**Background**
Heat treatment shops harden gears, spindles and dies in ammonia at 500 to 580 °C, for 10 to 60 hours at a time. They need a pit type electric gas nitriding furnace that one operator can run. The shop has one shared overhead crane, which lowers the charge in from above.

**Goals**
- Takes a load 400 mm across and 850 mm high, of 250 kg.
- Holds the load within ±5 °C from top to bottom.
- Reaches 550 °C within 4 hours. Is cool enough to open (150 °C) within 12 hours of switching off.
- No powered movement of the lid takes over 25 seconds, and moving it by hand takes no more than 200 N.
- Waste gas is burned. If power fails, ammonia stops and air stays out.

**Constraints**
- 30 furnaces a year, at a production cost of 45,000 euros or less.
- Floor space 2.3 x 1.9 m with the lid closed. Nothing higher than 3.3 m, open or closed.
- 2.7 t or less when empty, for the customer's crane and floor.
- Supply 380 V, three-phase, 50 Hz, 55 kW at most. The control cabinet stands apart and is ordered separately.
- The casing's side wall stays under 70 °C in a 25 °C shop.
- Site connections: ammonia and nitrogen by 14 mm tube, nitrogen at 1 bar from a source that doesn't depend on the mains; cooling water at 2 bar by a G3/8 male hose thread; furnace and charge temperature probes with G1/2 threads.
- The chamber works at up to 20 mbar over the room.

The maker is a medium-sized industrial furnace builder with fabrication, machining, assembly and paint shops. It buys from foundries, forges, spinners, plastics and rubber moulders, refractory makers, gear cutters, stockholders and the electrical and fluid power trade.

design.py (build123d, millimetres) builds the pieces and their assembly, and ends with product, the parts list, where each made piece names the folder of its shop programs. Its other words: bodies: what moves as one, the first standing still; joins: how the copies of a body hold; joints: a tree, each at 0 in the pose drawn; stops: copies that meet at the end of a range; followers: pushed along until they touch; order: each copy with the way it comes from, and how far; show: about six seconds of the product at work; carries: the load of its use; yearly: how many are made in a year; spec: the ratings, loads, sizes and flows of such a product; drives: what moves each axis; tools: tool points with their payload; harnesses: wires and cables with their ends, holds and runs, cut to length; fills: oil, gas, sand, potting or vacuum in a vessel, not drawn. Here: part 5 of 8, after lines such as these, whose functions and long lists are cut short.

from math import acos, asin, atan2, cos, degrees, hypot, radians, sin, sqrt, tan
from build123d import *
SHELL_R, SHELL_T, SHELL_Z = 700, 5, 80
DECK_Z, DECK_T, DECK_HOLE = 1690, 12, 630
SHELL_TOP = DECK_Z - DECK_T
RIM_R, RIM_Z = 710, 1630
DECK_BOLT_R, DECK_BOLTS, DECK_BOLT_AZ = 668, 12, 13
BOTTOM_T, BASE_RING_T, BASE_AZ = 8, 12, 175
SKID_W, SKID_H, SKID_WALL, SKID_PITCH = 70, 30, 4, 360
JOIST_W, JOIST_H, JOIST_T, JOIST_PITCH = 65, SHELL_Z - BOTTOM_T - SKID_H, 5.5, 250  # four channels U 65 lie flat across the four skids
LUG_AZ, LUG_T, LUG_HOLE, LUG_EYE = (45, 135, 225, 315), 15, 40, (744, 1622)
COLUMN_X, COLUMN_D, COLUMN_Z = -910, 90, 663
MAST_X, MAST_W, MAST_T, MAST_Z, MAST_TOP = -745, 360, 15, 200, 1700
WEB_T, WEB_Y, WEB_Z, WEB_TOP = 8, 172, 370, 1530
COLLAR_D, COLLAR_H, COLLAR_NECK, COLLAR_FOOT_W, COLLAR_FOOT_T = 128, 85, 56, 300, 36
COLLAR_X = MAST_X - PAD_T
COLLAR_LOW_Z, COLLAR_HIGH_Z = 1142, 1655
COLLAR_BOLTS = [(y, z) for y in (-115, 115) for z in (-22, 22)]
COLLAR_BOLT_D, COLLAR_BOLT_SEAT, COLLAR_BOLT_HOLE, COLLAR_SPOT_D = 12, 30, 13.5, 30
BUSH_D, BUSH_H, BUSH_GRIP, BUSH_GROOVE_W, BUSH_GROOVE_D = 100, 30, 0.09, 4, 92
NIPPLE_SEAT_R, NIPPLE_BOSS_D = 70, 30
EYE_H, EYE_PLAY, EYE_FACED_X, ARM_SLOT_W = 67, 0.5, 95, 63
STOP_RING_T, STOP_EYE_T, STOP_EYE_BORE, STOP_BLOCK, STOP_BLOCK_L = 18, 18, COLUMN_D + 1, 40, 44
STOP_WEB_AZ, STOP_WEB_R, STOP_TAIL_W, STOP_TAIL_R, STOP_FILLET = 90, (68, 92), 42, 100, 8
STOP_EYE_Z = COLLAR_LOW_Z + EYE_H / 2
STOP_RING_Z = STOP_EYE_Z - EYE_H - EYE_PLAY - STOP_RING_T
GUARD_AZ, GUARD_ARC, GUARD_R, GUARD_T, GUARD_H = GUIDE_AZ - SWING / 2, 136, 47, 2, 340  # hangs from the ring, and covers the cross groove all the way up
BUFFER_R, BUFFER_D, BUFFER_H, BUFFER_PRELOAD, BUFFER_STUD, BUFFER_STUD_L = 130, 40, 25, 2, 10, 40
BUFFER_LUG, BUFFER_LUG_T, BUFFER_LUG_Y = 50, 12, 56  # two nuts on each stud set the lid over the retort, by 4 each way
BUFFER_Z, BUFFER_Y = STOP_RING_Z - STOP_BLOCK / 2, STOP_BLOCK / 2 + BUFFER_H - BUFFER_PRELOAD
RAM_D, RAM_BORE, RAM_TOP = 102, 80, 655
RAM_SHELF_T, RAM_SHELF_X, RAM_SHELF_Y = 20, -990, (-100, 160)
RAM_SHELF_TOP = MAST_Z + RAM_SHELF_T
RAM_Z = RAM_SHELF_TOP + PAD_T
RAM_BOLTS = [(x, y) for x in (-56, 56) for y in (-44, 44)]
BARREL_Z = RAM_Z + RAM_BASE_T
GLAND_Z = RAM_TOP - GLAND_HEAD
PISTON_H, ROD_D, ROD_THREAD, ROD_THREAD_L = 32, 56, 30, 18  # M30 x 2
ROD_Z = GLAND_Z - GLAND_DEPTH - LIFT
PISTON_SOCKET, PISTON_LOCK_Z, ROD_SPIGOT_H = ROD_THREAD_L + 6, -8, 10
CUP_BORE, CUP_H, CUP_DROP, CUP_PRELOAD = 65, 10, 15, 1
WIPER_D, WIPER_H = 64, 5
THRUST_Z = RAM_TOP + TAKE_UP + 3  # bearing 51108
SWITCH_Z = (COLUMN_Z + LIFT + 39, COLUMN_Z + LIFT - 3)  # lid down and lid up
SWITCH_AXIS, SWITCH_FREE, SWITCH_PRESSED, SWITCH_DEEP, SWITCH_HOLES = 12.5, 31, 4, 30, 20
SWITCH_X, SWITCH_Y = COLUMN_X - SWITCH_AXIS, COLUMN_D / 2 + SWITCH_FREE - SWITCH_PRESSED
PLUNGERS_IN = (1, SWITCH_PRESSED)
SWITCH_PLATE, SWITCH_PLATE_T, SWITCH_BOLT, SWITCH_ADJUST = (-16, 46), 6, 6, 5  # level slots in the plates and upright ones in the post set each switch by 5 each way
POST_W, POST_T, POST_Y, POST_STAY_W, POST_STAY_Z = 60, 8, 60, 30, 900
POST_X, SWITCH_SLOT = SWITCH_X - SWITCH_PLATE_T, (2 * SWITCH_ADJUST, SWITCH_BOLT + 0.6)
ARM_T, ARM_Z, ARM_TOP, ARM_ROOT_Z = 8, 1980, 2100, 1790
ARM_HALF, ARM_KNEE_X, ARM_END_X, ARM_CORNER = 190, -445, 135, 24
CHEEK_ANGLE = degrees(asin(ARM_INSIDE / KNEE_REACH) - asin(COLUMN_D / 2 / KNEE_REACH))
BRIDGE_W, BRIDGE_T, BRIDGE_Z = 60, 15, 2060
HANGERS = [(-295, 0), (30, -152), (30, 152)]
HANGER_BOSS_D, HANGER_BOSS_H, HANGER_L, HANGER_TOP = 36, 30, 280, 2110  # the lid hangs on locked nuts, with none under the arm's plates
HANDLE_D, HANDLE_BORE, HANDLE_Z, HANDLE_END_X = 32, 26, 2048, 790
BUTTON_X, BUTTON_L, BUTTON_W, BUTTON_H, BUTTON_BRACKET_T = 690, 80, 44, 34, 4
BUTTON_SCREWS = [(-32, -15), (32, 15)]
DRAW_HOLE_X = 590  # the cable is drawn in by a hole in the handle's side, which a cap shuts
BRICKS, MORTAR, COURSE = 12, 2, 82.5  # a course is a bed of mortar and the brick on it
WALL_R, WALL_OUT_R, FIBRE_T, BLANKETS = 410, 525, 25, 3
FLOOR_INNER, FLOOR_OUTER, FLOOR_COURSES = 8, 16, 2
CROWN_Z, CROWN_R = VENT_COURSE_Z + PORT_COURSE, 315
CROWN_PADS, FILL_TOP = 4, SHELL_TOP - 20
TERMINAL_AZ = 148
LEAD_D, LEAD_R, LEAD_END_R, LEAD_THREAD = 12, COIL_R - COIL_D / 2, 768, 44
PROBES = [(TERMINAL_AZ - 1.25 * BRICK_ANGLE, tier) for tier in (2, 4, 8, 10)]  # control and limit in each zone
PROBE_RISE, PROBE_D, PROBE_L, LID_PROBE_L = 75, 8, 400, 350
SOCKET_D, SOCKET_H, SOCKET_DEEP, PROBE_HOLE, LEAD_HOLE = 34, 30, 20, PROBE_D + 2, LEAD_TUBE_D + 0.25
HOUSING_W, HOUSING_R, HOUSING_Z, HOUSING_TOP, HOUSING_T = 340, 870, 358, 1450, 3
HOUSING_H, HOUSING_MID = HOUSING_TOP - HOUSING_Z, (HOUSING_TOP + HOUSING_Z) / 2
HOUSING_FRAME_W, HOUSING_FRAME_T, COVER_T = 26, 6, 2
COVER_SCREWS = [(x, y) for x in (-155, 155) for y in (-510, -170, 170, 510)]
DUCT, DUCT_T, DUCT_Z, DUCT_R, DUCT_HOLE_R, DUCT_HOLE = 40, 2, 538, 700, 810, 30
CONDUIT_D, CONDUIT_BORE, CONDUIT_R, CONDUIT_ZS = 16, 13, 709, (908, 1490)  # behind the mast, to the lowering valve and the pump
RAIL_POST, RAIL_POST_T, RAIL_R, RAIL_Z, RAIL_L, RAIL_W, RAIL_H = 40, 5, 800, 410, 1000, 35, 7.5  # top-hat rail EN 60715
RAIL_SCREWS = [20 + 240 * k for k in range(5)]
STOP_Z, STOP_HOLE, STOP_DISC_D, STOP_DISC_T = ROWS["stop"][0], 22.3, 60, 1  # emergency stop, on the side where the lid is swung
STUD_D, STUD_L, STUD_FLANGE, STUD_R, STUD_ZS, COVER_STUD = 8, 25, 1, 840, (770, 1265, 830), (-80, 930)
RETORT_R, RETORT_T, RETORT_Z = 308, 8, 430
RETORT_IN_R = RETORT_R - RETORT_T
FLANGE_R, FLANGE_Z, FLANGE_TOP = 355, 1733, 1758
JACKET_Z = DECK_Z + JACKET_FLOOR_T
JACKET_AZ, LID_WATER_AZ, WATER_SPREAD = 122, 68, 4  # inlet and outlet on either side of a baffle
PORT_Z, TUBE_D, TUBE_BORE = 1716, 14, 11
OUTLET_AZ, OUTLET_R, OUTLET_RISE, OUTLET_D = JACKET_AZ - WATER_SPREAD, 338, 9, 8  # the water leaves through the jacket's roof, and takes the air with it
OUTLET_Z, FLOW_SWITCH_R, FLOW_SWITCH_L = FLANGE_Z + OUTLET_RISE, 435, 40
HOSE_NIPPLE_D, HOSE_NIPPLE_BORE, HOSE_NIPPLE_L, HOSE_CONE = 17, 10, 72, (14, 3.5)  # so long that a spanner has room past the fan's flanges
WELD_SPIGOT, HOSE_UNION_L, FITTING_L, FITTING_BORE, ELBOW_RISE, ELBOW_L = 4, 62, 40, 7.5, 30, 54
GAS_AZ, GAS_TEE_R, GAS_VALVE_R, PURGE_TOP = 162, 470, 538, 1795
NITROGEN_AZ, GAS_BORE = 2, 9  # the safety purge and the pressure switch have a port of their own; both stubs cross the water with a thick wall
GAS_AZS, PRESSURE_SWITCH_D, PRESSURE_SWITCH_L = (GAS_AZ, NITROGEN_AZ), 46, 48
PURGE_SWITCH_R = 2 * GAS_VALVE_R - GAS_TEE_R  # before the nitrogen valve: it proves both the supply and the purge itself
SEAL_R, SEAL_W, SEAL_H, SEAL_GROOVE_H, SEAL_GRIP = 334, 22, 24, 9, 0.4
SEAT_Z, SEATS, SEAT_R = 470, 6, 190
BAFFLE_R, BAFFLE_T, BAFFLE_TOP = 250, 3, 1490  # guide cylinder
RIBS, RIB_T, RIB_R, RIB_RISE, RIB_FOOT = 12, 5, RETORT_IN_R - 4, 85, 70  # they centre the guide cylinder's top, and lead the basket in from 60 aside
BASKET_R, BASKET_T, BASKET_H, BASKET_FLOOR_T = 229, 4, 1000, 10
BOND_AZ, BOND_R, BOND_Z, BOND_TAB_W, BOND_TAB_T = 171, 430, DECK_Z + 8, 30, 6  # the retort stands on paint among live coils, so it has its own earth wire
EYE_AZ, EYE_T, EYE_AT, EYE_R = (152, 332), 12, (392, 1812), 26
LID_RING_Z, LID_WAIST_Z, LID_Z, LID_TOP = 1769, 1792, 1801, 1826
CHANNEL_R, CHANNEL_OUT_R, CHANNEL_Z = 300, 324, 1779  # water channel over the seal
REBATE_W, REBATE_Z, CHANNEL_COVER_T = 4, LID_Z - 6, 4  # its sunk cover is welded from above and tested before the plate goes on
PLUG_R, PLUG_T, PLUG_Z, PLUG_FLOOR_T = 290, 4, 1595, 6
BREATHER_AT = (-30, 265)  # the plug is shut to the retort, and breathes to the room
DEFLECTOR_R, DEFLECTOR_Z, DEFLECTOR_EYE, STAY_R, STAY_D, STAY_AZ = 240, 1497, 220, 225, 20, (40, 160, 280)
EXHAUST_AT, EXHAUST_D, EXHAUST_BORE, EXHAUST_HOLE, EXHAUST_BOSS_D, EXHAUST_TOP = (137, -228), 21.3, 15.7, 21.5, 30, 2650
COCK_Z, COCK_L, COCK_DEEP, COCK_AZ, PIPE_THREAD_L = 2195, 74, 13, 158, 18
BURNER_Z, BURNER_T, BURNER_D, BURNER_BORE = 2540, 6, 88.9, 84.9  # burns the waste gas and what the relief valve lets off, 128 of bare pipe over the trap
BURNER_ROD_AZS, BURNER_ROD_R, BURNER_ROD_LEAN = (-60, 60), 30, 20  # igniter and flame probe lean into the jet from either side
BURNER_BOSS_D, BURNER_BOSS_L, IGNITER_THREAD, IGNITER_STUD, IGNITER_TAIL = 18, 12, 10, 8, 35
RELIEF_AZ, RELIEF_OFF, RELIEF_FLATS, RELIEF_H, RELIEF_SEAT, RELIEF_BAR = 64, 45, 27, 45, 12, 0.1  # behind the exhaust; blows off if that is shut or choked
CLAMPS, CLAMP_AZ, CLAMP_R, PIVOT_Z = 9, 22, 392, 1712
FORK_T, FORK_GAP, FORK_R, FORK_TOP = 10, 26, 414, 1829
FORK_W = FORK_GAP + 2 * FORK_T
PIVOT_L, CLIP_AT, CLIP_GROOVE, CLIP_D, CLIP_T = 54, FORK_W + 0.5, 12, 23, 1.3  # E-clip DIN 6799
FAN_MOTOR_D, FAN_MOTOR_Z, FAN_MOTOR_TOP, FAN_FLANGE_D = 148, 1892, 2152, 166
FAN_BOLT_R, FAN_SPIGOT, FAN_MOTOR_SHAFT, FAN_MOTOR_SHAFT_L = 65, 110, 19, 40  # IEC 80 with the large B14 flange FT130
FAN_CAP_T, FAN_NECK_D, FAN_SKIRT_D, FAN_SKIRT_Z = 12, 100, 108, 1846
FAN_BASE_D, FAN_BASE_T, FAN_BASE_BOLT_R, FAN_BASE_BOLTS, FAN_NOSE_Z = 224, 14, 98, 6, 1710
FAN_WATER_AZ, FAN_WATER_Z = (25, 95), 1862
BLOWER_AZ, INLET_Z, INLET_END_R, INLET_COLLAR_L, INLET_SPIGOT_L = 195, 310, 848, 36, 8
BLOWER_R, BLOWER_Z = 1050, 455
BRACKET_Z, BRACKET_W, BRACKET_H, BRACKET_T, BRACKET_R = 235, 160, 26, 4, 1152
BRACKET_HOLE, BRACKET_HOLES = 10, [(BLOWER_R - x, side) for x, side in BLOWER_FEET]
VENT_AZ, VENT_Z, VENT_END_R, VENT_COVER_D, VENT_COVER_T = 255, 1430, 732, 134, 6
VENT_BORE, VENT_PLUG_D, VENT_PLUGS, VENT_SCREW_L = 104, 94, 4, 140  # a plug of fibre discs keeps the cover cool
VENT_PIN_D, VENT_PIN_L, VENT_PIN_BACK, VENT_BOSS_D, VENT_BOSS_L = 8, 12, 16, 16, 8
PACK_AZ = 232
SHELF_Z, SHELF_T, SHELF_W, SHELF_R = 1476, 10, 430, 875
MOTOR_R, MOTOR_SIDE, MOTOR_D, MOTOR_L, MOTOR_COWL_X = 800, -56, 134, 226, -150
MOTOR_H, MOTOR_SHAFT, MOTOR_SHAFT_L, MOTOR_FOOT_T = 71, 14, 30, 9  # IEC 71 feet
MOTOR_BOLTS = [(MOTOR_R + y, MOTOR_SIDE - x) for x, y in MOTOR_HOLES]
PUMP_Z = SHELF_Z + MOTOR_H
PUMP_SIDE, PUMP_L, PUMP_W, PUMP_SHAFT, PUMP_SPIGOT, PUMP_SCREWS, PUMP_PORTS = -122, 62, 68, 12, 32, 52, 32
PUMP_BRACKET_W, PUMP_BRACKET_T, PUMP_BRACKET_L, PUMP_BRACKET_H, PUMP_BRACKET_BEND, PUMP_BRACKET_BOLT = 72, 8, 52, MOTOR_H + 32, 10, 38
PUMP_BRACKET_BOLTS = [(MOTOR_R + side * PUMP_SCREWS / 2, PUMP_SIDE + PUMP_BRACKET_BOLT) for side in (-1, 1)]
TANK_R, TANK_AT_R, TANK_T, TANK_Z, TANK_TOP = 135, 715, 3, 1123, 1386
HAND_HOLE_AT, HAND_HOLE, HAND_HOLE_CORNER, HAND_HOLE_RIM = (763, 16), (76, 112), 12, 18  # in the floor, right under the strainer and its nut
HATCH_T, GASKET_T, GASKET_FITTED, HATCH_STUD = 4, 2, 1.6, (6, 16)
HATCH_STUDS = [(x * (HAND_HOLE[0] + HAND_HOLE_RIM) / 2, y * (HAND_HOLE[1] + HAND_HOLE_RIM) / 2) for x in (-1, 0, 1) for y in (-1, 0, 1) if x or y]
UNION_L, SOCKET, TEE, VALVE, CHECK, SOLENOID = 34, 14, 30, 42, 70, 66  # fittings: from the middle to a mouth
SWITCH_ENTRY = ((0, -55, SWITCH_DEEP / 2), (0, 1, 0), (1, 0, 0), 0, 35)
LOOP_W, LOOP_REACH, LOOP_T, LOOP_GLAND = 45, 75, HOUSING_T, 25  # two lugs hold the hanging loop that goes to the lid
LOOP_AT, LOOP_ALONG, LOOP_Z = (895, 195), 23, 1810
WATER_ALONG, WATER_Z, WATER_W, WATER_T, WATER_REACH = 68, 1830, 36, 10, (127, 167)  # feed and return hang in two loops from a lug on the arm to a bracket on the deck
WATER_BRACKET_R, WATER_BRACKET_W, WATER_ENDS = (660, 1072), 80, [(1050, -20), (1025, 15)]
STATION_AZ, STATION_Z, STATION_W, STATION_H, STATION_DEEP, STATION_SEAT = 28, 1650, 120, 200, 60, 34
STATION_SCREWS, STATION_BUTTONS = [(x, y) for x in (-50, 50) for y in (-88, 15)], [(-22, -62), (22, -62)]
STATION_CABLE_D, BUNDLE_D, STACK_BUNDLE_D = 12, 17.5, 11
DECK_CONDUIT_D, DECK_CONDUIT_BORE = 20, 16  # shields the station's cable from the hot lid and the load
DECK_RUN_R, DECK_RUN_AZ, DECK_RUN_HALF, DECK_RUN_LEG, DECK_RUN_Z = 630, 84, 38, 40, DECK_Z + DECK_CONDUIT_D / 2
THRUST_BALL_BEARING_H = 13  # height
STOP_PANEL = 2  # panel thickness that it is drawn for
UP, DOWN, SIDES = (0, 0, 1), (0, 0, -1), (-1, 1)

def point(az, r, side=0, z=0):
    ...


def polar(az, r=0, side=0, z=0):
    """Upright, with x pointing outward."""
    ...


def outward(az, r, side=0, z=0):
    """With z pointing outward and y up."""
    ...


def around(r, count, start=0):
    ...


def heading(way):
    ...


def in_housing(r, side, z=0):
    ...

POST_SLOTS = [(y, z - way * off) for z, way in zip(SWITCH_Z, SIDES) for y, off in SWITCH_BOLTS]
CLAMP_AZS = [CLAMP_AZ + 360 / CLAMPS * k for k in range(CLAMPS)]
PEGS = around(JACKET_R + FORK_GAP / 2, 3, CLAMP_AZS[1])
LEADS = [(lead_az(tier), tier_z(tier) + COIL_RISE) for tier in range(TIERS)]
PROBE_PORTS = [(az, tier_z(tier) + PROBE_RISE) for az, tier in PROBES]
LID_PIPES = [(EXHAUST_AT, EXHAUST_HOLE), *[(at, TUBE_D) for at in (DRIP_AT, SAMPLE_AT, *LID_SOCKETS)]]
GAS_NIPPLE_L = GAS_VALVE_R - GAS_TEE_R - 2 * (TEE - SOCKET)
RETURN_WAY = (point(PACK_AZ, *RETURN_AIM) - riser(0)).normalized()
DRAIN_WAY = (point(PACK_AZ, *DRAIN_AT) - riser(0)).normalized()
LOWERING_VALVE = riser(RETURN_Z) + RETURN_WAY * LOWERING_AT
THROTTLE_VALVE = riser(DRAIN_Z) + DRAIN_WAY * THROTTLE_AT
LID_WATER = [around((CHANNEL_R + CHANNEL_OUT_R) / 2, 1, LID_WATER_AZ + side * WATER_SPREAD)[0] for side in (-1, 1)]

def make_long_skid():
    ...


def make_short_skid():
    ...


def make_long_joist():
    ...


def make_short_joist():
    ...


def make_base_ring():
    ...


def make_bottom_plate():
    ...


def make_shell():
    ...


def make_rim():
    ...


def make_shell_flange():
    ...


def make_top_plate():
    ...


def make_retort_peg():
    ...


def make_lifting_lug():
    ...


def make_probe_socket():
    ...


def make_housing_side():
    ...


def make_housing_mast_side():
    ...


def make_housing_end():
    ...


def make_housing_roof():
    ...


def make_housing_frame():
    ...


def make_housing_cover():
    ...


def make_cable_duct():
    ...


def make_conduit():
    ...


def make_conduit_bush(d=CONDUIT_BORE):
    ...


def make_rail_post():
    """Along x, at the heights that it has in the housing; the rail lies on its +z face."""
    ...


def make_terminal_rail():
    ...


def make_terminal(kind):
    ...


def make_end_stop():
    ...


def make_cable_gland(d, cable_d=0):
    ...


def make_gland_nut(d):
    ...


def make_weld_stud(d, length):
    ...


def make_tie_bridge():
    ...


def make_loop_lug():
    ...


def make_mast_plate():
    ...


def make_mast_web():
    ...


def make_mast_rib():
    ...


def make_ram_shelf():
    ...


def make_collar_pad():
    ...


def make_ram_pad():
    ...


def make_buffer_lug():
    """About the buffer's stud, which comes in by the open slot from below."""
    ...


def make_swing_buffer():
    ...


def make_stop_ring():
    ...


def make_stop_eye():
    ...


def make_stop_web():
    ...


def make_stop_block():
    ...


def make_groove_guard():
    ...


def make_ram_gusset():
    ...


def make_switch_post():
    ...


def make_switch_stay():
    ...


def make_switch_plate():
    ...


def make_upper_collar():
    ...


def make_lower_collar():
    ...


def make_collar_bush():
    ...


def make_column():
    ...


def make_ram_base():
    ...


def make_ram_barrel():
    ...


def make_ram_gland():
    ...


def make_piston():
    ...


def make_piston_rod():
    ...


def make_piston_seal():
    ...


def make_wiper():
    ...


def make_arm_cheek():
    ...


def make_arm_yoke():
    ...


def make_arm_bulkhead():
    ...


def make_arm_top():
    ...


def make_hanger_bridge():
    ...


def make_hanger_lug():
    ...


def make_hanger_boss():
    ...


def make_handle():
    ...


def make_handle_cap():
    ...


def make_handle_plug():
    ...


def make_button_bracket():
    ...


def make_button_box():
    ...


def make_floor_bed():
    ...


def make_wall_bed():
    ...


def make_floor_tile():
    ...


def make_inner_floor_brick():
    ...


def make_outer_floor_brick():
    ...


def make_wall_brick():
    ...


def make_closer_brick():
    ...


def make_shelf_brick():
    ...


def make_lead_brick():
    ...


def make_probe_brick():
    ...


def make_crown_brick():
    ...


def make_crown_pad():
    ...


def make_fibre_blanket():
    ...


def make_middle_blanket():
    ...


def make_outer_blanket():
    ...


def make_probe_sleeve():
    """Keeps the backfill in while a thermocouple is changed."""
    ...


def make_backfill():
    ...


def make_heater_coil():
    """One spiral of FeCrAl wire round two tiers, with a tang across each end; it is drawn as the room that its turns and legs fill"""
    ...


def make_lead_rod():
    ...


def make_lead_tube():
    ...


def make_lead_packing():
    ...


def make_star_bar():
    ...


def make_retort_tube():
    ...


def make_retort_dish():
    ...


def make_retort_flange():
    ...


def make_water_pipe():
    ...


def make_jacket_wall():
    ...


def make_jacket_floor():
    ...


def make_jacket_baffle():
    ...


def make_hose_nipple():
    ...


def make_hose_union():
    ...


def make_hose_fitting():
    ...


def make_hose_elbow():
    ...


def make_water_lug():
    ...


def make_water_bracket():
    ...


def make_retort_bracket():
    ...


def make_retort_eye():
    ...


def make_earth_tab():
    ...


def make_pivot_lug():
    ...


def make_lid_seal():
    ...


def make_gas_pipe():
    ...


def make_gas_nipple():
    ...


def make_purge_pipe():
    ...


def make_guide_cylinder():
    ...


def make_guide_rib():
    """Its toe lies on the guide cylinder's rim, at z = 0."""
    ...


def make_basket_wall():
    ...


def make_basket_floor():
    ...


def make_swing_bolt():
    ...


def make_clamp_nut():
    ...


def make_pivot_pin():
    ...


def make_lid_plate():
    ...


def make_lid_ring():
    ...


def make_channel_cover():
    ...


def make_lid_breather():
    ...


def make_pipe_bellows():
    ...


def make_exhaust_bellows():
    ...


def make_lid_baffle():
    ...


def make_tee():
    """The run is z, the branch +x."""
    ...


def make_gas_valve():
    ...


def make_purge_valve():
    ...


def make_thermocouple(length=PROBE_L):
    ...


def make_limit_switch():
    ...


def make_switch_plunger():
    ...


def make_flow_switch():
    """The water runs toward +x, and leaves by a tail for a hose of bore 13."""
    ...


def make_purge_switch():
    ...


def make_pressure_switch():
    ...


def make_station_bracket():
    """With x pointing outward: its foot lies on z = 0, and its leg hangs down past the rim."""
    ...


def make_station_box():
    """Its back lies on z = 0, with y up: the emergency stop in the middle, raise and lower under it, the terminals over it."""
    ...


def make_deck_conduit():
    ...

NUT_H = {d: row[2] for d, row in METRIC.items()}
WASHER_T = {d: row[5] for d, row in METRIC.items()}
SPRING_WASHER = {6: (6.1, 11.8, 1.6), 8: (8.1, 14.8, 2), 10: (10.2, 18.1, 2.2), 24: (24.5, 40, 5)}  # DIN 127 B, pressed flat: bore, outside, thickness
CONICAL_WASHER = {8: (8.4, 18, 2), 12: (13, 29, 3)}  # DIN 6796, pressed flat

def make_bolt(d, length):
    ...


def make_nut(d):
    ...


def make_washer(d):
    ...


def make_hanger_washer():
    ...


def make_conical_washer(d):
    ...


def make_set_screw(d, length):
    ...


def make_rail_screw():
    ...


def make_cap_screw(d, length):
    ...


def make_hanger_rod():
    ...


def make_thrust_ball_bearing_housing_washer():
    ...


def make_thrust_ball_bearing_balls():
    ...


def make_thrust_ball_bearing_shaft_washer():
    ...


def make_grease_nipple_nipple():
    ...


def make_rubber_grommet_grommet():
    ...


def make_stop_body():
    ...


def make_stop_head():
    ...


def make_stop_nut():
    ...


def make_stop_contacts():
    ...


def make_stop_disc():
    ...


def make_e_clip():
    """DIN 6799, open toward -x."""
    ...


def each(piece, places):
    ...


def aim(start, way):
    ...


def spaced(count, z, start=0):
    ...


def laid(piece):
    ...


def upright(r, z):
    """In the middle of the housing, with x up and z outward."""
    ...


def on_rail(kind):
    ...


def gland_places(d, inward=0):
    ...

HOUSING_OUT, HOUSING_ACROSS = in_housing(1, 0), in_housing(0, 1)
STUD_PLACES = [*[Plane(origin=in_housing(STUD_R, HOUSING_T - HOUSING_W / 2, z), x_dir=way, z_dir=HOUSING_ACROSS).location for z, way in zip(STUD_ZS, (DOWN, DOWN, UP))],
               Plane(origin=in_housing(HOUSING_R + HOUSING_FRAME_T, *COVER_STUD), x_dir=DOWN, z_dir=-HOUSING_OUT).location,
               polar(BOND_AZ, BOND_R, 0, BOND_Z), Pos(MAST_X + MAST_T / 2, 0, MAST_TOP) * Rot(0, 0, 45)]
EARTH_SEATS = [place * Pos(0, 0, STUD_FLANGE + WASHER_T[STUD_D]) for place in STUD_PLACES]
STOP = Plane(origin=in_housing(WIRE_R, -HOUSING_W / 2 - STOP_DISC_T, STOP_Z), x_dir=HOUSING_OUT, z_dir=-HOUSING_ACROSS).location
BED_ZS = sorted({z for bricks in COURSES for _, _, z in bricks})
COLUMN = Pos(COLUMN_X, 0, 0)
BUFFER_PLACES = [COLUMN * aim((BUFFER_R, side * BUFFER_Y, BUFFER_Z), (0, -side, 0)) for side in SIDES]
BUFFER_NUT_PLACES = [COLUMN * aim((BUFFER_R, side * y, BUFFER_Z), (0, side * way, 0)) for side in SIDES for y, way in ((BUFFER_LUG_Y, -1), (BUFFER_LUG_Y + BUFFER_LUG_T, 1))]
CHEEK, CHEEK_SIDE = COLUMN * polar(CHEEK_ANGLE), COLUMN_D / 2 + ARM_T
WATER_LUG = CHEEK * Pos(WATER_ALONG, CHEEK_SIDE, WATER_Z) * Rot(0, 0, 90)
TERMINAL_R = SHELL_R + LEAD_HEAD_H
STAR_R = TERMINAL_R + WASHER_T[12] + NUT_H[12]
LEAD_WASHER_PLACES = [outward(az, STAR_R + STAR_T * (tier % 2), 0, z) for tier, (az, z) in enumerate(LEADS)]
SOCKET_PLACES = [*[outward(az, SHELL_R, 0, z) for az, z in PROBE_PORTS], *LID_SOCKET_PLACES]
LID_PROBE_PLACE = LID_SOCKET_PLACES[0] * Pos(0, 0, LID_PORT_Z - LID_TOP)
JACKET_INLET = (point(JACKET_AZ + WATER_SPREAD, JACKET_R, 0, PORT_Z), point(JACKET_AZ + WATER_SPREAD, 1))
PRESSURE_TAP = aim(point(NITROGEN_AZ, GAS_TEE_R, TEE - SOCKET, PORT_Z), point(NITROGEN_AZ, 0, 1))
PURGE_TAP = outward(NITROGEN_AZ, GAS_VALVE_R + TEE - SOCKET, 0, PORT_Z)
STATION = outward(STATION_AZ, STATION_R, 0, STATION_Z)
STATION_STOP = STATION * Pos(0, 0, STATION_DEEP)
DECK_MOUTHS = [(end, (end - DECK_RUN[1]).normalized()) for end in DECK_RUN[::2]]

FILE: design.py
NIPPLES = [*[(Vector(*at, REBATE_Z + CHANNEL_COVER_T), Vector(UP)) for at in LID_WATER],
           *[(point(az, FAN_NECK_D / 2, 0, FAN_WATER_Z), point(az, 1)) for az in FAN_WATER_AZ], JACKET_INLET]
UNIONS = [*[(WATER_LUG * Pos(reach, 0, WATER_T / 2)).position for reach in WATER_REACH], *[in_housing(*at, DECK_Z + WATER_T / 2) for at in WATER_ENDS]]
UNION_TOPS, UNION_FEET = ([(at + way * (HOSE_UNION_L / 2), way) for at in UNIONS] for way in (Vector(UP), Vector(DOWN)))
FITTINGS = [*[(at + way * HOSE_NIPPLE_L, way) for at, way in NIPPLES], *UNION_TOPS[:2], *UNION_FEET]
ELBOW = Pos(UNION_TOPS[3][0]) * polar(TERMINAL_AZ + 180)  # the plant's supply screws onto the union beside it
FORK_PLACES = [polar(az, 0, side * (FORK_GAP + FORK_T) / 2) for az in CLAMP_AZS for side in SIDES]
PIN_PLACES = [polar(az, CLAMP_R, -FORK_W / 2, PIVOT_Z) * Rot(90, 0, 0) for az in CLAMP_AZS]
THRUST_PLACE = aim((COLUMN_X, 0, THRUST_Z + THRUST_BALL_BEARING_H), DOWN)
COLLAR_ZS = (COLLAR_LOW_Z, COLLAR_HIGH_Z)
SWITCH_PLACES = [Plane(origin=(SWITCH_X, SWITCH_Y, z), x_dir=UP, z_dir=(1, 0, 0)).location for z in SWITCH_Z]
SWITCH_PLATE_PLACES = [Plane(origin=(SWITCH_X - SWITCH_PLATE_T / 2, 0, z), x_dir=(0, 1, 0), z_dir=(-way, 0, 0)).location for z, way in zip(SWITCH_Z, SIDES)]
SWITCH_BOLT_SEATS, SWITCH_NUT_SEATS = ([aim((x, *at), (way, 0, 0)) for at in POST_SLOTS] for x, way in ((SWITCH_X, 1), (POST_X - POST_T, -1)))
DEFLECTOR_SEATS = [polar(az, STAY_R, 0, DEFLECTOR_Z) * Rot(180, 0, 0) for az in STAY_AZ]
BUTTON_Z = HANDLE_Z + HANDLE_D / 2 + BUTTON_BRACKET_T
HANGER_NUT_ZS = (LID_TOP + HANGER_BOSS_H, *[BRIDGE_Z + BRIDGE_T + WASHER_T[16] + k * NUT_H[16] for k in (0, 1)])
COCK = Pos(*EXHAUST_AT, COCK_Z) * Rot(0, 0, COCK_AZ)
BURNER = Pos(*EXHAUST_AT, BURNER_Z) * polar(RELIEF_AZ, RELIEF_OFF / 2)
BURNER_RODS = [BURNER * Pos(-RELIEF_OFF / 2, 0) * polar(az, BURNER_ROD_R) * Rot(0, -BURNER_ROD_LEAN, 0) * Pos(0, 0, -BURNER_BOSS_L) for az in BURNER_ROD_AZS]
BLOWER = Plane(origin=point(BLOWER_AZ, BLOWER_R, 0, BLOWER_Z), x_dir=point(BLOWER_AZ, -1), z_dir=point(BLOWER_AZ, 0, 1)).location
PACK_OUT, PACK_ALONG = point(PACK_AZ, 1), point(PACK_AZ, 0, 1)
VENT_PLUG_R = VENT_END_R - NUT_H[16] - VENT_PLUGS * FIBRE_T
VENT_BOSS = aim(point(VENT_AZ, VENT_END_R - VENT_PIN_BACK, 0, VENT_Z - VENT_BORE / 2), DOWN)
HATCH = polar(PACK_AZ, *HAND_HOLE_AT, TANK_Z - TANK_T) * Rot(180, 0, 0)
HATCH_SEATS = [HATCH * Pos(*at, GASKET_FITTED + HATCH_T) for at in HATCH_STUDS]
LOWERING = Pos(LOWERING_VALVE.X, LOWERING_VALVE.Y) * Rot(0, 0, heading(RETURN_WAY))
THROTTLE = Pos(THROTTLE_VALVE) * Rot(0, 0, heading(DRAIN_WAY))


def on_pump_axis(side):
    """With z pointing from the motor to the pump, and y up."""
    return polar(PACK_AZ, MOTOR_R, side, PUMP_Z) * Rot(90, 0, 0)


def locked(d, seats):
    """On the spring washers that lie on those seats."""
    return [seat * Pos(0, 0, SPRING_WASHER[d][2]) for seat in seats]


FAN_HOUSING_SEATS = [Pos(*at, LID_TOP + FAN_BASE_T) for at in around(FAN_BASE_BOLT_R, FAN_BASE_BOLTS)]
FAN_MOTOR_PLACE = polar(90, z=FAN_MOTOR_Z)
FAN_MOTOR_SEATS = [aim((*at, FAN_MOTOR_Z - FAN_CAP_T), DOWN) for at in around(FAN_BOLT_R, 4, 45)]
BLOWER_SEATS = [aim(point(BLOWER_AZ, *at, BRACKET_Z - BRACKET_T), DOWN) for at in BRACKET_HOLES]
MOTOR_SEATS = [polar(PACK_AZ, *at, SHELF_Z + MOTOR_FOOT_T) for at in MOTOR_BOLTS]
PUMP_BRACKET_SEATS = [polar(PACK_AZ, *at, SHELF_Z + PUMP_BRACKET_T) for at in PUMP_BRACKET_BOLTS]
PUMP_SEATS = [on_pump_axis(PUMP_SIDE + PUMP_BRACKET_T) * Pos(*at) * Rot(180, 0, 0) for at in around(PUMP_SCREWS / 2, 2)]


def on_wall(host, frame, along, side, z, faces=1):
    """On an upright plate that runs along the frame's x, facing its +y or -y."""
    return host, frame * Pos(along, side, z) * Rot(-90 * faces, 0, 0)


LOOP_PLACES = [polar(TERMINAL_AZ, *LOOP_AT, HOUSING_TOP) * Rot(0, 0, 45), CHEEK * Pos(LOOP_ALONG, CHEEK_SIDE + LOOP_REACH, LOOP_Z) * Rot(0, 0, 90)]
TIES = {  # each bridge as (what it is welded to, its place), along the way of its cables
    "blower": [*[("Ram shelf-1", Plane(origin=(MAST_X - 25, y, MAST_Z), x_dir=(0, 1, 0), z_dir=DOWN).location) for y in (130, -50)],
               *[on_wall("Blower bracket-1", polar(BLOWER_AZ), r, -BRACKET_W / 2, BRACKET_Z - 17, -1) for r in (880, 1000)]],
    "switches": [("Switch post-1", Plane(origin=(POST_X - POST_T / 2, POST_Y + POST_W, z), x_dir=UP, z_dir=(0, 1, 0)).location) for z in (590, 860)],
    "pump": [("Pump shelf-1", polar(PACK_AZ, 708, -165, SHELF_Z) * Rot(0, 0, 78))],
    "gas valve": [("Mast plate-1", Plane(origin=(MAST_X + MAST_T / 2, MAST_W / 2, RIM_Z), x_dir=UP, z_dir=(0, 1, 0)).location)],
    "deck": [("Top plate-1", polar(NITROGEN_AZ + 14, DECK_RUN_R + 5, 0, DECK_Z) * Rot(0, 0, 90))],
    "water": [("Top plate-1", Pos(-410, 445, DECK_Z)), ("Water bracket-1", polar(TERMINAL_AZ, 830, WATER_ENDS[1][1], DECK_Z + WATER_T))],
}
CHEEK_TIES = [on_wall("Arm cheek-2", CHEEK, along, CHEEK_SIDE, 2065) for along in (230, 420)]
CREST_TIES = [("Arm yoke-1", Pos(x, ARM_HALF - ARM_T / 2, ARM_TOP)) for x in (-310, -150, 0)]
PROBE_TIE, NOSE_TIE = on_wall("Arm yoke-1", Pos(), -150, ARM_HALF, 2000), on_wall("Arm yoke-1", Rot(0, 0, 90), 85, ARM_T - ARM_END_X, 2075)
HOSE_TIES = [on_wall("Arm cheek-2", CHEEK, 400, CHEEK_SIDE, 2005), on_wall("Arm yoke-1", Pos(), -170, ARM_HALF, 2045)]
BROW_TIE = ("Arm yoke-1", Pos(ARM_END_X - ARM_T / 2, 0, ARM_TOP) * Rot(0, 0, 90))
ARM_TIES = [*CHEEK_TIES, *CREST_TIES, PROBE_TIE, NOSE_TIE, *HOSE_TIES, BROW_TIE]
CASING_TIES = [tie for ties in TIES.values() for tie in ties]
DECK_TIES = len(TIES["deck"] + TIES["water"])
SWITCH_GLANDS = [place * aim(SWITCH_ENTRY[0], (0, -1, 0)) for place in SWITCH_PLACES]


if __name__ == "__main__":
    assembly = Compound(children=[
        *each(make_floor_bed(), [Pos(0, 0, z) for z in BED_ZS[:FLOOR_COURSES]]),  # Floor bed
        *each(make_wall_bed(), [Pos(0, 0, z) for z in BED_ZS[FLOOR_COURSES:]]),  # Wall bed
        *each(make_floor_tile(), laid("Floor tile")),  # Floor tile
        *each(make_inner_floor_brick(), laid("Inner floor brick")),  # Inner floor brick
        *each(make_outer_floor_brick(), laid("Outer floor brick")),  # Outer floor brick
        *each(make_wall_brick(), laid("Wall brick")),  # Wall brick
        *each(make_closer_brick(), laid("Closer brick")),  # Closer brick
        *each(make_shelf_brick(), laid("Shelf brick")),  # Shelf brick
        *each(make_lead_brick(), laid("Lead brick")),  # Lead brick
        *each(make_probe_brick(), laid("Probe brick")),  # Probe brick
        *each(make_crown_brick(), laid("Crown brick")),  # Crown brick
        *each(make_crown_pad(), [Pos(0, 0, CROWN_Z + COURSE + FIBRE_T * k) for k in range(CROWN_PADS)]),  # Crown pad
        Pos() * make_fibre_blanket(),  # Fibre blanket-1
        Pos() * make_middle_blanket(),  # Middle blanket-1
        Pos() * make_outer_blanket(),  # Outer blanket-1
        Pos() * make_backfill(),  # Backfill-1
        *each(make_heater_coil(), [polar(TERMINAL_AZ, z=z) for _, z in LEADS[::2]]),  # Heater coil
        *each(make_lead_rod(), [outward(az, LEAD_R, 0, z) for az, z in LEADS]),  # Lead rod
        *each(make_lead_tube(), [outward(az, SHELL_R, 0, z) for az, z in LEADS]),  # Lead tube
        *each(make_lead_packing(), [outward(az, SHELL_R - FIBRE_T, 0, z) for az, z in LEADS]),  # Lead packing
        *each(make_probe_sleeve(), [outward(az, WALL_OUT_R + MORTAR, 0, z) for az, z in PROBE_PORTS]),  # Probe sleeve
        *each(make_washer(12), [outward(az, TERMINAL_R, 0, z) for az, z in LEADS]),  # Terminal washer
        *each(make_nut(12), [outward(az, STAR_R - NUT_H[12], 0, z) for az, z in LEADS]),  # Terminal nut
        *each(make_conical_washer(LEAD_D), LEAD_WASHER_PLACES),  # Terminal lock washer
        *each(make_nut(12), [place * Pos(0, 0, CONICAL_WASHER[LEAD_D][2]) for place in LEAD_WASHER_PLACES]),  # Terminal nut
        *each(make_star_bar(), [outward(az, STAR_R, 0, z) for az, z in LEADS[3::6]]),  # Star bar

        Pos(0, 0, SHELL_Z - BOTTOM_T) * make_bottom_plate(),  # Bottom plate-1
        Pos(0, 0, SKID_H) * make_base_ring(),  # Base ring-1
        *each(make_long_joist(), [polar(BASE_AZ + 90, 0, side * 0.5 * JOIST_PITCH, SKID_H) for side in SIDES]),  # Long joist
        *each(make_short_joist(), [polar(BASE_AZ + 90, 0, side * 1.5 * JOIST_PITCH, SKID_H) for side in SIDES]),  # Short joist
        *each(make_long_skid(), [polar(BASE_AZ, 0, side * 0.5 * SKID_PITCH, SKID_H / 2) for side in SIDES]),  # Long skid
        *each(make_short_skid(), [polar(BASE_AZ, 0, side * 1.5 * SKID_PITCH, SKID_H / 2) for side in SIDES]),  # Short skid
        Pos() * make_shell(),  # Shell-1
        Pos(0, 0, RIM_Z) * make_rim(),  # Rim-1
        Pos(0, 0, SHELL_TOP - DECK_T) * make_shell_flange(),  # Shell flange-1
        Pos(0, 0, SHELL_TOP) * make_top_plate(),  # Top plate-1
        *each(make_bolt(12, 25), [Pos(*at, DECK_Z) for at in around(DECK_BOLT_R, DECK_BOLTS, DECK_BOLT_AZ)]),  # Top plate bolt
        *each(make_retort_peg(), [Pos(*at, DECK_Z) for at in PEGS]),  # Retort peg
        *each(make_lifting_lug(), [polar(az) for az in LUG_AZ]),  # Lifting lug
        *each(make_probe_socket(), SOCKET_PLACES),  # Probe socket
        *each(make_thermocouple(), [place * Pos(0, 0, SOCKET_H) for place in SOCKET_PLACES[:len(PROBES)]]),  # Thermocouple
        LID_PROBE_PLACE * make_thermocouple(LID_PROBE_L),  # Lid thermocouple-1

        polar(TERMINAL_AZ, 0, (HOUSING_T - HOUSING_W) / 2) * make_housing_side(),  # Housing side-1
        polar(TERMINAL_AZ, 0, (HOUSING_W - HOUSING_T) / 2) * make_housing_mast_side(),  # Housing mast side-1
        polar(TERMINAL_AZ, z=HOUSING_Z) * make_housing_end(),  # Housing end-1
        polar(TERMINAL_AZ, z=HOUSING_TOP - HOUSING_T) * make_housing_roof(),  # Housing roof-1
        outward(TERMINAL_AZ, HOUSING_R, 0, HOUSING_MID) * make_housing_frame(),  # Housing frame-1
        outward(TERMINAL_AZ, HOUSING_R + HOUSING_FRAME_T, 0, HOUSING_MID) * make_housing_cover(),  # Housing cover-1
        *each(make_bolt(6, 10), [outward(TERMINAL_AZ, HOUSING_R + HOUSING_FRAME_T + COVER_T, x, HOUSING_MID + y) for x, y in COVER_SCREWS]),  # Cover screw
        polar(TERMINAL_AZ, 0, (HOUSING_W + DUCT) / 2, DUCT_Z) * make_cable_duct(),  # Cable duct-1
        aim(in_housing(DUCT_HOLE_R, HOUSING_W / 2, DUCT_Z), HOUSING_ACROSS) * make_rubber_grommet_grommet(),  # Grommet-1
        *each(make_conduit(), [aim((-CONDUIT_R, -WEB_Y - WEB_T / 2, z), (0, 1, 0)) for z in CONDUIT_ZS]),  # Conduit
        *each(make_conduit_bush(), [aim((-CONDUIT_R, side * (WEB_Y + WEB_T / 2), z), (0, side, 0)) for side in SIDES for z in CONDUIT_ZS]),  # Conduit bush
        upright(RAIL_R - RAIL_POST / 2, 0) * make_rail_post(),  # Rail post-1
        upright(RAIL_R, RAIL_Z) * make_terminal_rail(),  # Terminal rail-1
        *each(make_rail_screw(), [upright(RAIL_R + 1, RAIL_Z + along) for along in RAIL_SCREWS]),  # Rail screw
        *each(make_terminal("Power terminal"), on_rail("Power terminal")),  # Power terminal
        *each(make_terminal("Power earth terminal"), on_rail("Power earth terminal")),  # Power earth terminal
        *each(make_terminal("Control terminal"), on_rail("Control terminal")),  # Control terminal
        *each(make_terminal("Earth terminal"), on_rail("Earth terminal")),  # Earth terminal
        *each(make_terminal("Probe terminal"), on_rail("Probe terminal")),  # Probe terminal
        *each(make_end_stop(), on_rail("End stop")),  # End stop
        *each(make_cable_gland(12), gland_places(12)),  # Signal gland
        *each(make_gland_nut(12), gland_places(12, HOUSING_T)),  # Signal gland nut
        *each(make_cable_gland(16), gland_places(16)),  # Cable gland
        *each(make_gland_nut(16), gland_places(16, HOUSING_T)),  # Cable gland nut
        *each(make_cable_gland(25), gland_places(25)),  # Control gland
        *each(make_gland_nut(25), gland_places(25, HOUSING_T)),  # Control gland nut
        *each(make_cable_gland(32), gland_places(32)),  # Supply gland
        *each(make_gland_nut(32), gland_places(32, HOUSING_T)),  # Supply gland nut
        *each(make_weld_stud(STUD_D, STUD_L), STUD_PLACES),  # Earth stud
        *each(make_washer(STUD_D), [place * Pos(0, 0, STUD_FLANGE) for place in STUD_PLACES]),  # Earth washer
        *each(make_conical_washer(STUD_D), EARTH_SEATS),  # Earth lock washer
        *each(make_nut(STUD_D), [place * Pos(0, 0, CONICAL_WASHER[STUD_D][2]) for place in EARTH_SEATS]),  # Earth nut
        STOP * Pos(0, 0, -STOP_DISC_T) * make_stop_disc(),  # Emergency stop disc-1
        STOP * make_stop_body(),  # Emergency stop body-1
        STOP * make_stop_head(),  # Emergency stop head-1
        STOP * Pos(0, 0, STOP_PANEL - HOUSING_T - STOP_DISC_T) * make_stop_nut(),  # Emergency stop nut-1
        STOP * make_stop_contacts(),  # Emergency stop contacts-1
        polar(STATION_AZ, z=DECK_Z) * make_station_bracket(),  # Station bracket-1
        STATION * make_station_box(),  # Station box-1
        STATION_STOP * make_stop_head(),  # Station stop head-1
        *each(make_cap_screw(4, 40), [STATION * Pos(*at, STATION_SEAT) for at in STATION_SCREWS]),  # Station screw
        Pos() * make_deck_conduit(),  # Deck conduit-1
        *each(make_conduit_bush(DECK_CONDUIT_BORE), [aim(*mouth) for mouth in DECK_MOUTHS]),  # Deck conduit bush
        *each(make_cable_gland(20, STATION_CABLE_D), gland_places(20)),  # Station gland
        *each(make_gland_nut(20), gland_places(20, HOUSING_T)),  # Station gland nut
        *each(make_tie_bridge(), [place for _, place in CASING_TIES]),  # Tie bridge
        *each(make_tie_bridge(), [place for _, place in ARM_TIES]),  # Arm tie bridge
        LOOP_PLACES[0] * make_loop_lug(),  # Loop lug-1
        LOOP_PLACES[1] * make_loop_lug(),  # Arm loop lug-1
        *each(make_cable_gland(LOOP_GLAND, BUNDLE_D), [place * Pos(0, 0, LOOP_T) for place in LOOP_PLACES]),  # Loop gland
        *each(make_gland_nut(LOOP_GLAND), LOOP_PLACES),  # Loop gland nut
        *each(make_cable_gland(20), SWITCH_GLANDS),  # Switch gland

        Pos(MAST_X, 0, 0) * make_mast_plate(),  # Mast plate-1
        *each(make_mast_web(), [polar(180, 0, side * WEB_Y) for side in SIDES]),  # Mast web
        polar(180) * make_mast_rib(),  # Mast rib-1
        Pos(COLUMN_X, 0, MAST_Z) * make_ram_shelf(),  # Ram shelf-1
        *each(make_ram_gusset(), [Pos(MAST_X, y - side * 10, RAM_SHELF_TOP) for y, side in zip(RAM_SHELF_Y, SIDES)]),  # Ram gusset
        Pos(COLUMN_X, 0, RAM_SHELF_TOP) * make_ram_pad(),  # Ram pad-1
        *each(make_collar_pad(), [outward(180, -MAST_X, 0, z) for z in COLLAR_ZS]),  # Collar pad
        *each(make_buffer_lug(), [COLUMN * Pos(BUFFER_R, side * (BUFFER_LUG_Y + BUFFER_LUG_T / 2), BUFFER_Z) for side in SIDES]),  # Buffer lug
        *each(make_swing_buffer(), BUFFER_PLACES),  # Swing buffer
        *each(make_nut(BUFFER_STUD), BUFFER_NUT_PLACES),  # Buffer nut
        Pos(COLUMN_X, 0, STOP_RING_Z) * make_stop_ring(),  # Stop ring-1
        Pos(COLUMN_X, 0, STOP_EYE_Z) * make_stop_eye(),  # Stop eye-1
        COLUMN * polar(STOP_WEB_AZ, z=STOP_RING_Z + STOP_RING_T) * make_stop_web(),  # Stop web-1

        Pos(COLUMN_X + BUFFER_R, 0, STOP_RING_Z - STOP_BLOCK) * make_stop_block(),  # Stop block-1
        COLUMN * polar(GUARD_AZ, z=STOP_RING_Z - GUARD_H) * make_groove_guard(),  # Groove guard-1
        Pos(POST_X, 0, 0) * make_switch_post(),  # Switch post-1
        Pos((POST_X + MAST_X) / 2, POST_Y + POST_W / 2, POST_STAY_Z) * make_switch_stay(),  # Switch stay-1
        *each(make_switch_plate(), SWITCH_PLATE_PLACES),  # Switch plate
        *each(make_washer(SWITCH_BOLT), [*SWITCH_BOLT_SEATS, *SWITCH_NUT_SEATS]),  # Switch plate washer
        *each(make_bolt(SWITCH_BOLT, 25), [seat * Pos(0, 0, WASHER_T[SWITCH_BOLT]) for seat in SWITCH_BOLT_SEATS]),  # Switch plate bolt
        *each(make_nut(SWITCH_BOLT), [seat * Pos(0, 0, WASHER_T[SWITCH_BOLT]) for seat in SWITCH_NUT_SEATS]),  # Switch plate nut
        *each(make_limit_switch(), SWITCH_PLACES),  # Limit switch
        *each(make_switch_plunger(), [place * Pos(0, -pressed, 0) for place, pressed in zip(SWITCH_PLACES, PLUNGERS_IN)]),  # Switch plunger
        *each(make_cap_screw(4, 35), [place * Pos(side * SWITCH_HOLES / 2, 0, SWITCH_DEEP) for place in SWITCH_PLACES for side in SIDES]),  # Switch screw
        Pos(COLUMN_X, 0, COLLAR_LOW_Z) * make_lower_collar(),  # Lower collar-1
        Pos(COLUMN_X, 0, COLLAR_HIGH_Z) * make_upper_collar(),  # Upper collar-1
        *each(make_collar_bush(), [Pos(COLUMN_X, 0, z + rise) for z, h in zip(COLLAR_ZS, (EYE_H, COLLAR_H)) for rise in (-h / 2, h / 2 - BUSH_H)]),  # Collar bush
        *each(make_bolt(COLLAR_BOLT_D, 50), [outward(180, COLLAR_BOLT_SEAT - COLLAR_X, y, z + rise) for z in COLLAR_ZS for y, rise in COLLAR_BOLTS]),  # Collar bolt
        *each(make_grease_nipple_nipple(), [COLUMN * outward(180, NIPPLE_SEAT_R, 0, z) for z in COLLAR_ZS]),  # Grease nipple

        Pos(COLUMN_X, 0, RAM_Z) * make_ram_base(),  # Ram base-1
        Pos(COLUMN_X, 0, BARREL_Z) * make_ram_barrel(),  # Ram barrel-1
        Pos(COLUMN_X, 0, GLAND_Z) * make_ram_gland(),  # Ram gland-1
        Pos(COLUMN_X, 0, ROD_Z) * make_piston(),  # Piston-1
        Pos(COLUMN_X, 0, ROD_Z) * make_piston_rod(),  # Piston rod-1
        COLUMN * outward(0, ROD_THREAD / 2 + 16, 0, ROD_Z + PISTON_LOCK_Z) * make_set_screw(6, 16),  # Piston set screw-1
        Pos(COLUMN_X, 0, ROD_Z - CUP_DROP) * make_piston_seal(),  # Piston seal-1
        Pos(COLUMN_X, 0, RAM_TOP - WIPER_H) * make_wiper(),  # Wiper-1
        *each(make_bolt(12, 55), [COLUMN * Pos(*at, BARREL_Z) for at in RAM_BOLTS]),  # Ram bolt
        THRUST_PLACE * make_thrust_ball_bearing_shaft_washer(),  # Thrust race-1
        THRUST_PLACE * make_thrust_ball_bearing_balls(),  # Thrust balls-1
        THRUST_PLACE * make_thrust_ball_bearing_housing_washer(),  # Thrust washer-1

        Pos(COLUMN_X, 0, COLUMN_Z) * make_column(),  # Column-1
        *each(make_arm_cheek(), [COLUMN * polar(side * CHEEK_ANGLE, 0, side * (COLUMN_D + ARM_T) / 2) for side in SIDES]),  # Arm cheek
        Pos() * make_arm_yoke(),  # Arm yoke-1
        Pos(ARM_KNEE_X + ARM_T / 2, 0, ARM_Z) * make_arm_bulkhead(),  # Arm bulkhead-1
        Pos(COLUMN_X, 0, ARM_TOP) * make_arm_top(),  # Arm top-1
        Pos(*HANGERS[0], BRIDGE_Z) * make_hanger_bridge(),  # Hanger bridge-1
        *each(make_hanger_lug(), [Pos(*at, BRIDGE_Z) for at in HANGERS[1:]]),  # Hanger lug
        *each(make_hanger_boss(), [Pos(*at, LID_TOP) for at in HANGERS]),  # Hanger boss
        *each(make_hanger_rod(), [Pos(*at, HANGER_TOP) for at in HANGERS]),  # Hanger rod
        *each(make_nut(16), [Pos(*at, z) for z in HANGER_NUT_ZS for at in HANGERS]),  # Hanger nut
        *each(make_hanger_washer(), [Pos(*at, BRIDGE_Z + BRIDGE_T) for at in HANGERS]),  # Hanger washer
        outward(0, ARM_END_X, 0, HANDLE_Z) * make_handle(),  # Handle-1
        outward(0, HANDLE_END_X, 0, HANDLE_Z) * make_handle_plug(),  # Handle plug-1
        aim((DRAW_HOLE_X, -HANDLE_D / 2, HANDLE_Z), (0, -1, 0)) * make_handle_cap(),  # Handle cap-1
        Pos(BUTTON_X, 0, BUTTON_Z - BUTTON_BRACKET_T) * make_button_bracket(),  # Button bracket-1
        Pos(BUTTON_X, 0, BUTTON_Z) * make_button_box(),  # Button box-1
        *each(make_cap_screw(4, 35), [Pos(BUTTON_X + x, y, BUTTON_Z + BUTTON_H - 3) for x, y in BUTTON_SCREWS]),  # Button screw

        Pos() * make_retort_tube(),  # Retort tube-1
        Pos(0, 0, RETORT_Z) * make_retort_dish(),  # Retort dish-1
        Pos(0, 0, FLANGE_Z) * make_retort_flange(),  # Retort flange-1
        Pos() * make_jacket_wall(),  # Jacket wall-1
        Pos(0, 0, DECK_Z) * make_jacket_floor(),  # Jacket floor-1
        polar(JACKET_AZ, z=JACKET_Z) * make_jacket_baffle(),  # Jacket baffle-1
        outward(OUTLET_AZ, FLANGE_R - WELD_SPIGOT, 0, OUTLET_Z) * make_water_pipe(),  # Water pipe-1
        polar(OUTLET_AZ, FLOW_SWITCH_R, 0, OUTLET_Z) * make_flow_switch(),  # Flow switch-1
        *each(make_hose_nipple(), [aim(*nipple) for nipple in NIPPLES]),  # Hose nipple
        *each(make_hose_union(), [Pos(at) for at in UNIONS]),  # Hose union
        *each(make_hose_fitting(), [aim(*seat) for seat in FITTINGS]),  # Hose fitting
        ELBOW * make_hose_elbow(),  # Hose elbow-1
        polar(TERMINAL_AZ, z=DECK_Z) * make_water_bracket(),  # Water bracket-1
        WATER_LUG * make_water_lug(),  # Water lug-1
        *each(make_retort_bracket(), spaced(SEATS, 0)),  # Retort bracket
        *each(make_retort_eye(), [polar(az) for az in EYE_AZ]),  # Retort eye
        polar(BOND_AZ, z=BOND_Z - BOND_TAB_T) * make_earth_tab(),  # Earth tab-1
        *each(make_pivot_lug(), FORK_PLACES),  # Pivot lug
        Pos(0, 0, FLANGE_TOP - SEAL_GROOVE_H) * make_lid_seal(),  # Lid seal-1
        *each(make_gas_pipe(), [outward(az, RETORT_IN_R, 0, PORT_Z) for az in GAS_AZS]),  # Gas pipe
        *each(make_tee(), [outward(az, GAS_TEE_R, 0, PORT_Z) * Rot(0, 0, branch) for az, branch in zip(GAS_AZS, (90, 0))]),  # Gas tee
        *each(make_gas_nipple(), [*[outward(az, GAS_TEE_R + TEE - SOCKET, 0, PORT_Z) for az in GAS_AZS], PRESSURE_TAP, PURGE_TAP]),  # Gas nipple
        polar(GAS_AZ, GAS_VALVE_R, 0, PORT_Z) * make_gas_valve(),  # Gas valve-1
        polar(NITROGEN_AZ, GAS_VALVE_R, 0, PORT_Z) * make_gas_valve(),  # Nitrogen valve-1
        polar(NITROGEN_AZ, PURGE_SWITCH_R, 0, PORT_Z) * make_purge_switch(),  # Nitrogen flow switch-1
        PRESSURE_TAP * Pos(0, 0, GAS_NIPPLE_L) * make_pressure_switch(),  # Pressure switch-1
        polar(GAS_AZ, GAS_TEE_R, 0, PORT_Z + TEE - SOCKET) * make_purge_pipe(),  # Purge pipe-1
        polar(GAS_AZ, GAS_TEE_R, 0, PURGE_TOP) * make_purge_valve(),  # Purge valve-1
        Pos(0, 0, SEAT_Z) * make_guide_cylinder(),  # Guide cylinder-1
        *each(make_guide_rib(), spaced(RIBS, BAFFLE_TOP, 180 / RIBS)),  # Guide rib
        Pos(0, 0, SEAT_Z) * make_basket_floor(),  # Basket floor-1
        Pos(0, 0, SEAT_Z + BASKET_FLOOR_T) * make_basket_wall(),  # Basket wall-1

        *each(make_swing_bolt(), [polar(az, CLAMP_R, 0, PIVOT_Z) for az in CLAMP_AZS]),  # Swing bolt
        *each(make_clamp_nut(), [polar(az, CLAMP_R, 0, FORK_TOP) for az in CLAMP_AZS]),  # Clamp nut
        *each(make_pivot_pin(), PIN_PLACES),  # Pivot pin
        *each(make_e_clip(), [place * Pos(0, 0, -CLIP_AT - CLIP_T) for place in PIN_PLACES]),  # Pin clip

        Pos(0, 0, LID_Z) * make_lid_plate(),  # Lid plate-1
        Pos(0, 0, LID_RING_Z) * make_lid_ring(),  # Lid ring-1
        polar(LID_WATER_AZ, z=CHANNEL_Z) * make_lid_baffle(),  # Lid baffle-1
        Pos(0, 0, REBATE_Z) * make_channel_cover(),  # Channel cover-1
        Pos(*BREATHER_AT, LID_TOP) * make_lid_breather(),  # Lid breather-1
        Pos(*EXHAUST_AT, PLUG_Z) * make_exhaust_bellows(),  # Exhaust bellows-1
        *each(make_pipe_bellows(), [Pos(*at, PLUG_Z) for at, _ in LID_PIPES[1:]]),  # Pipe bellows
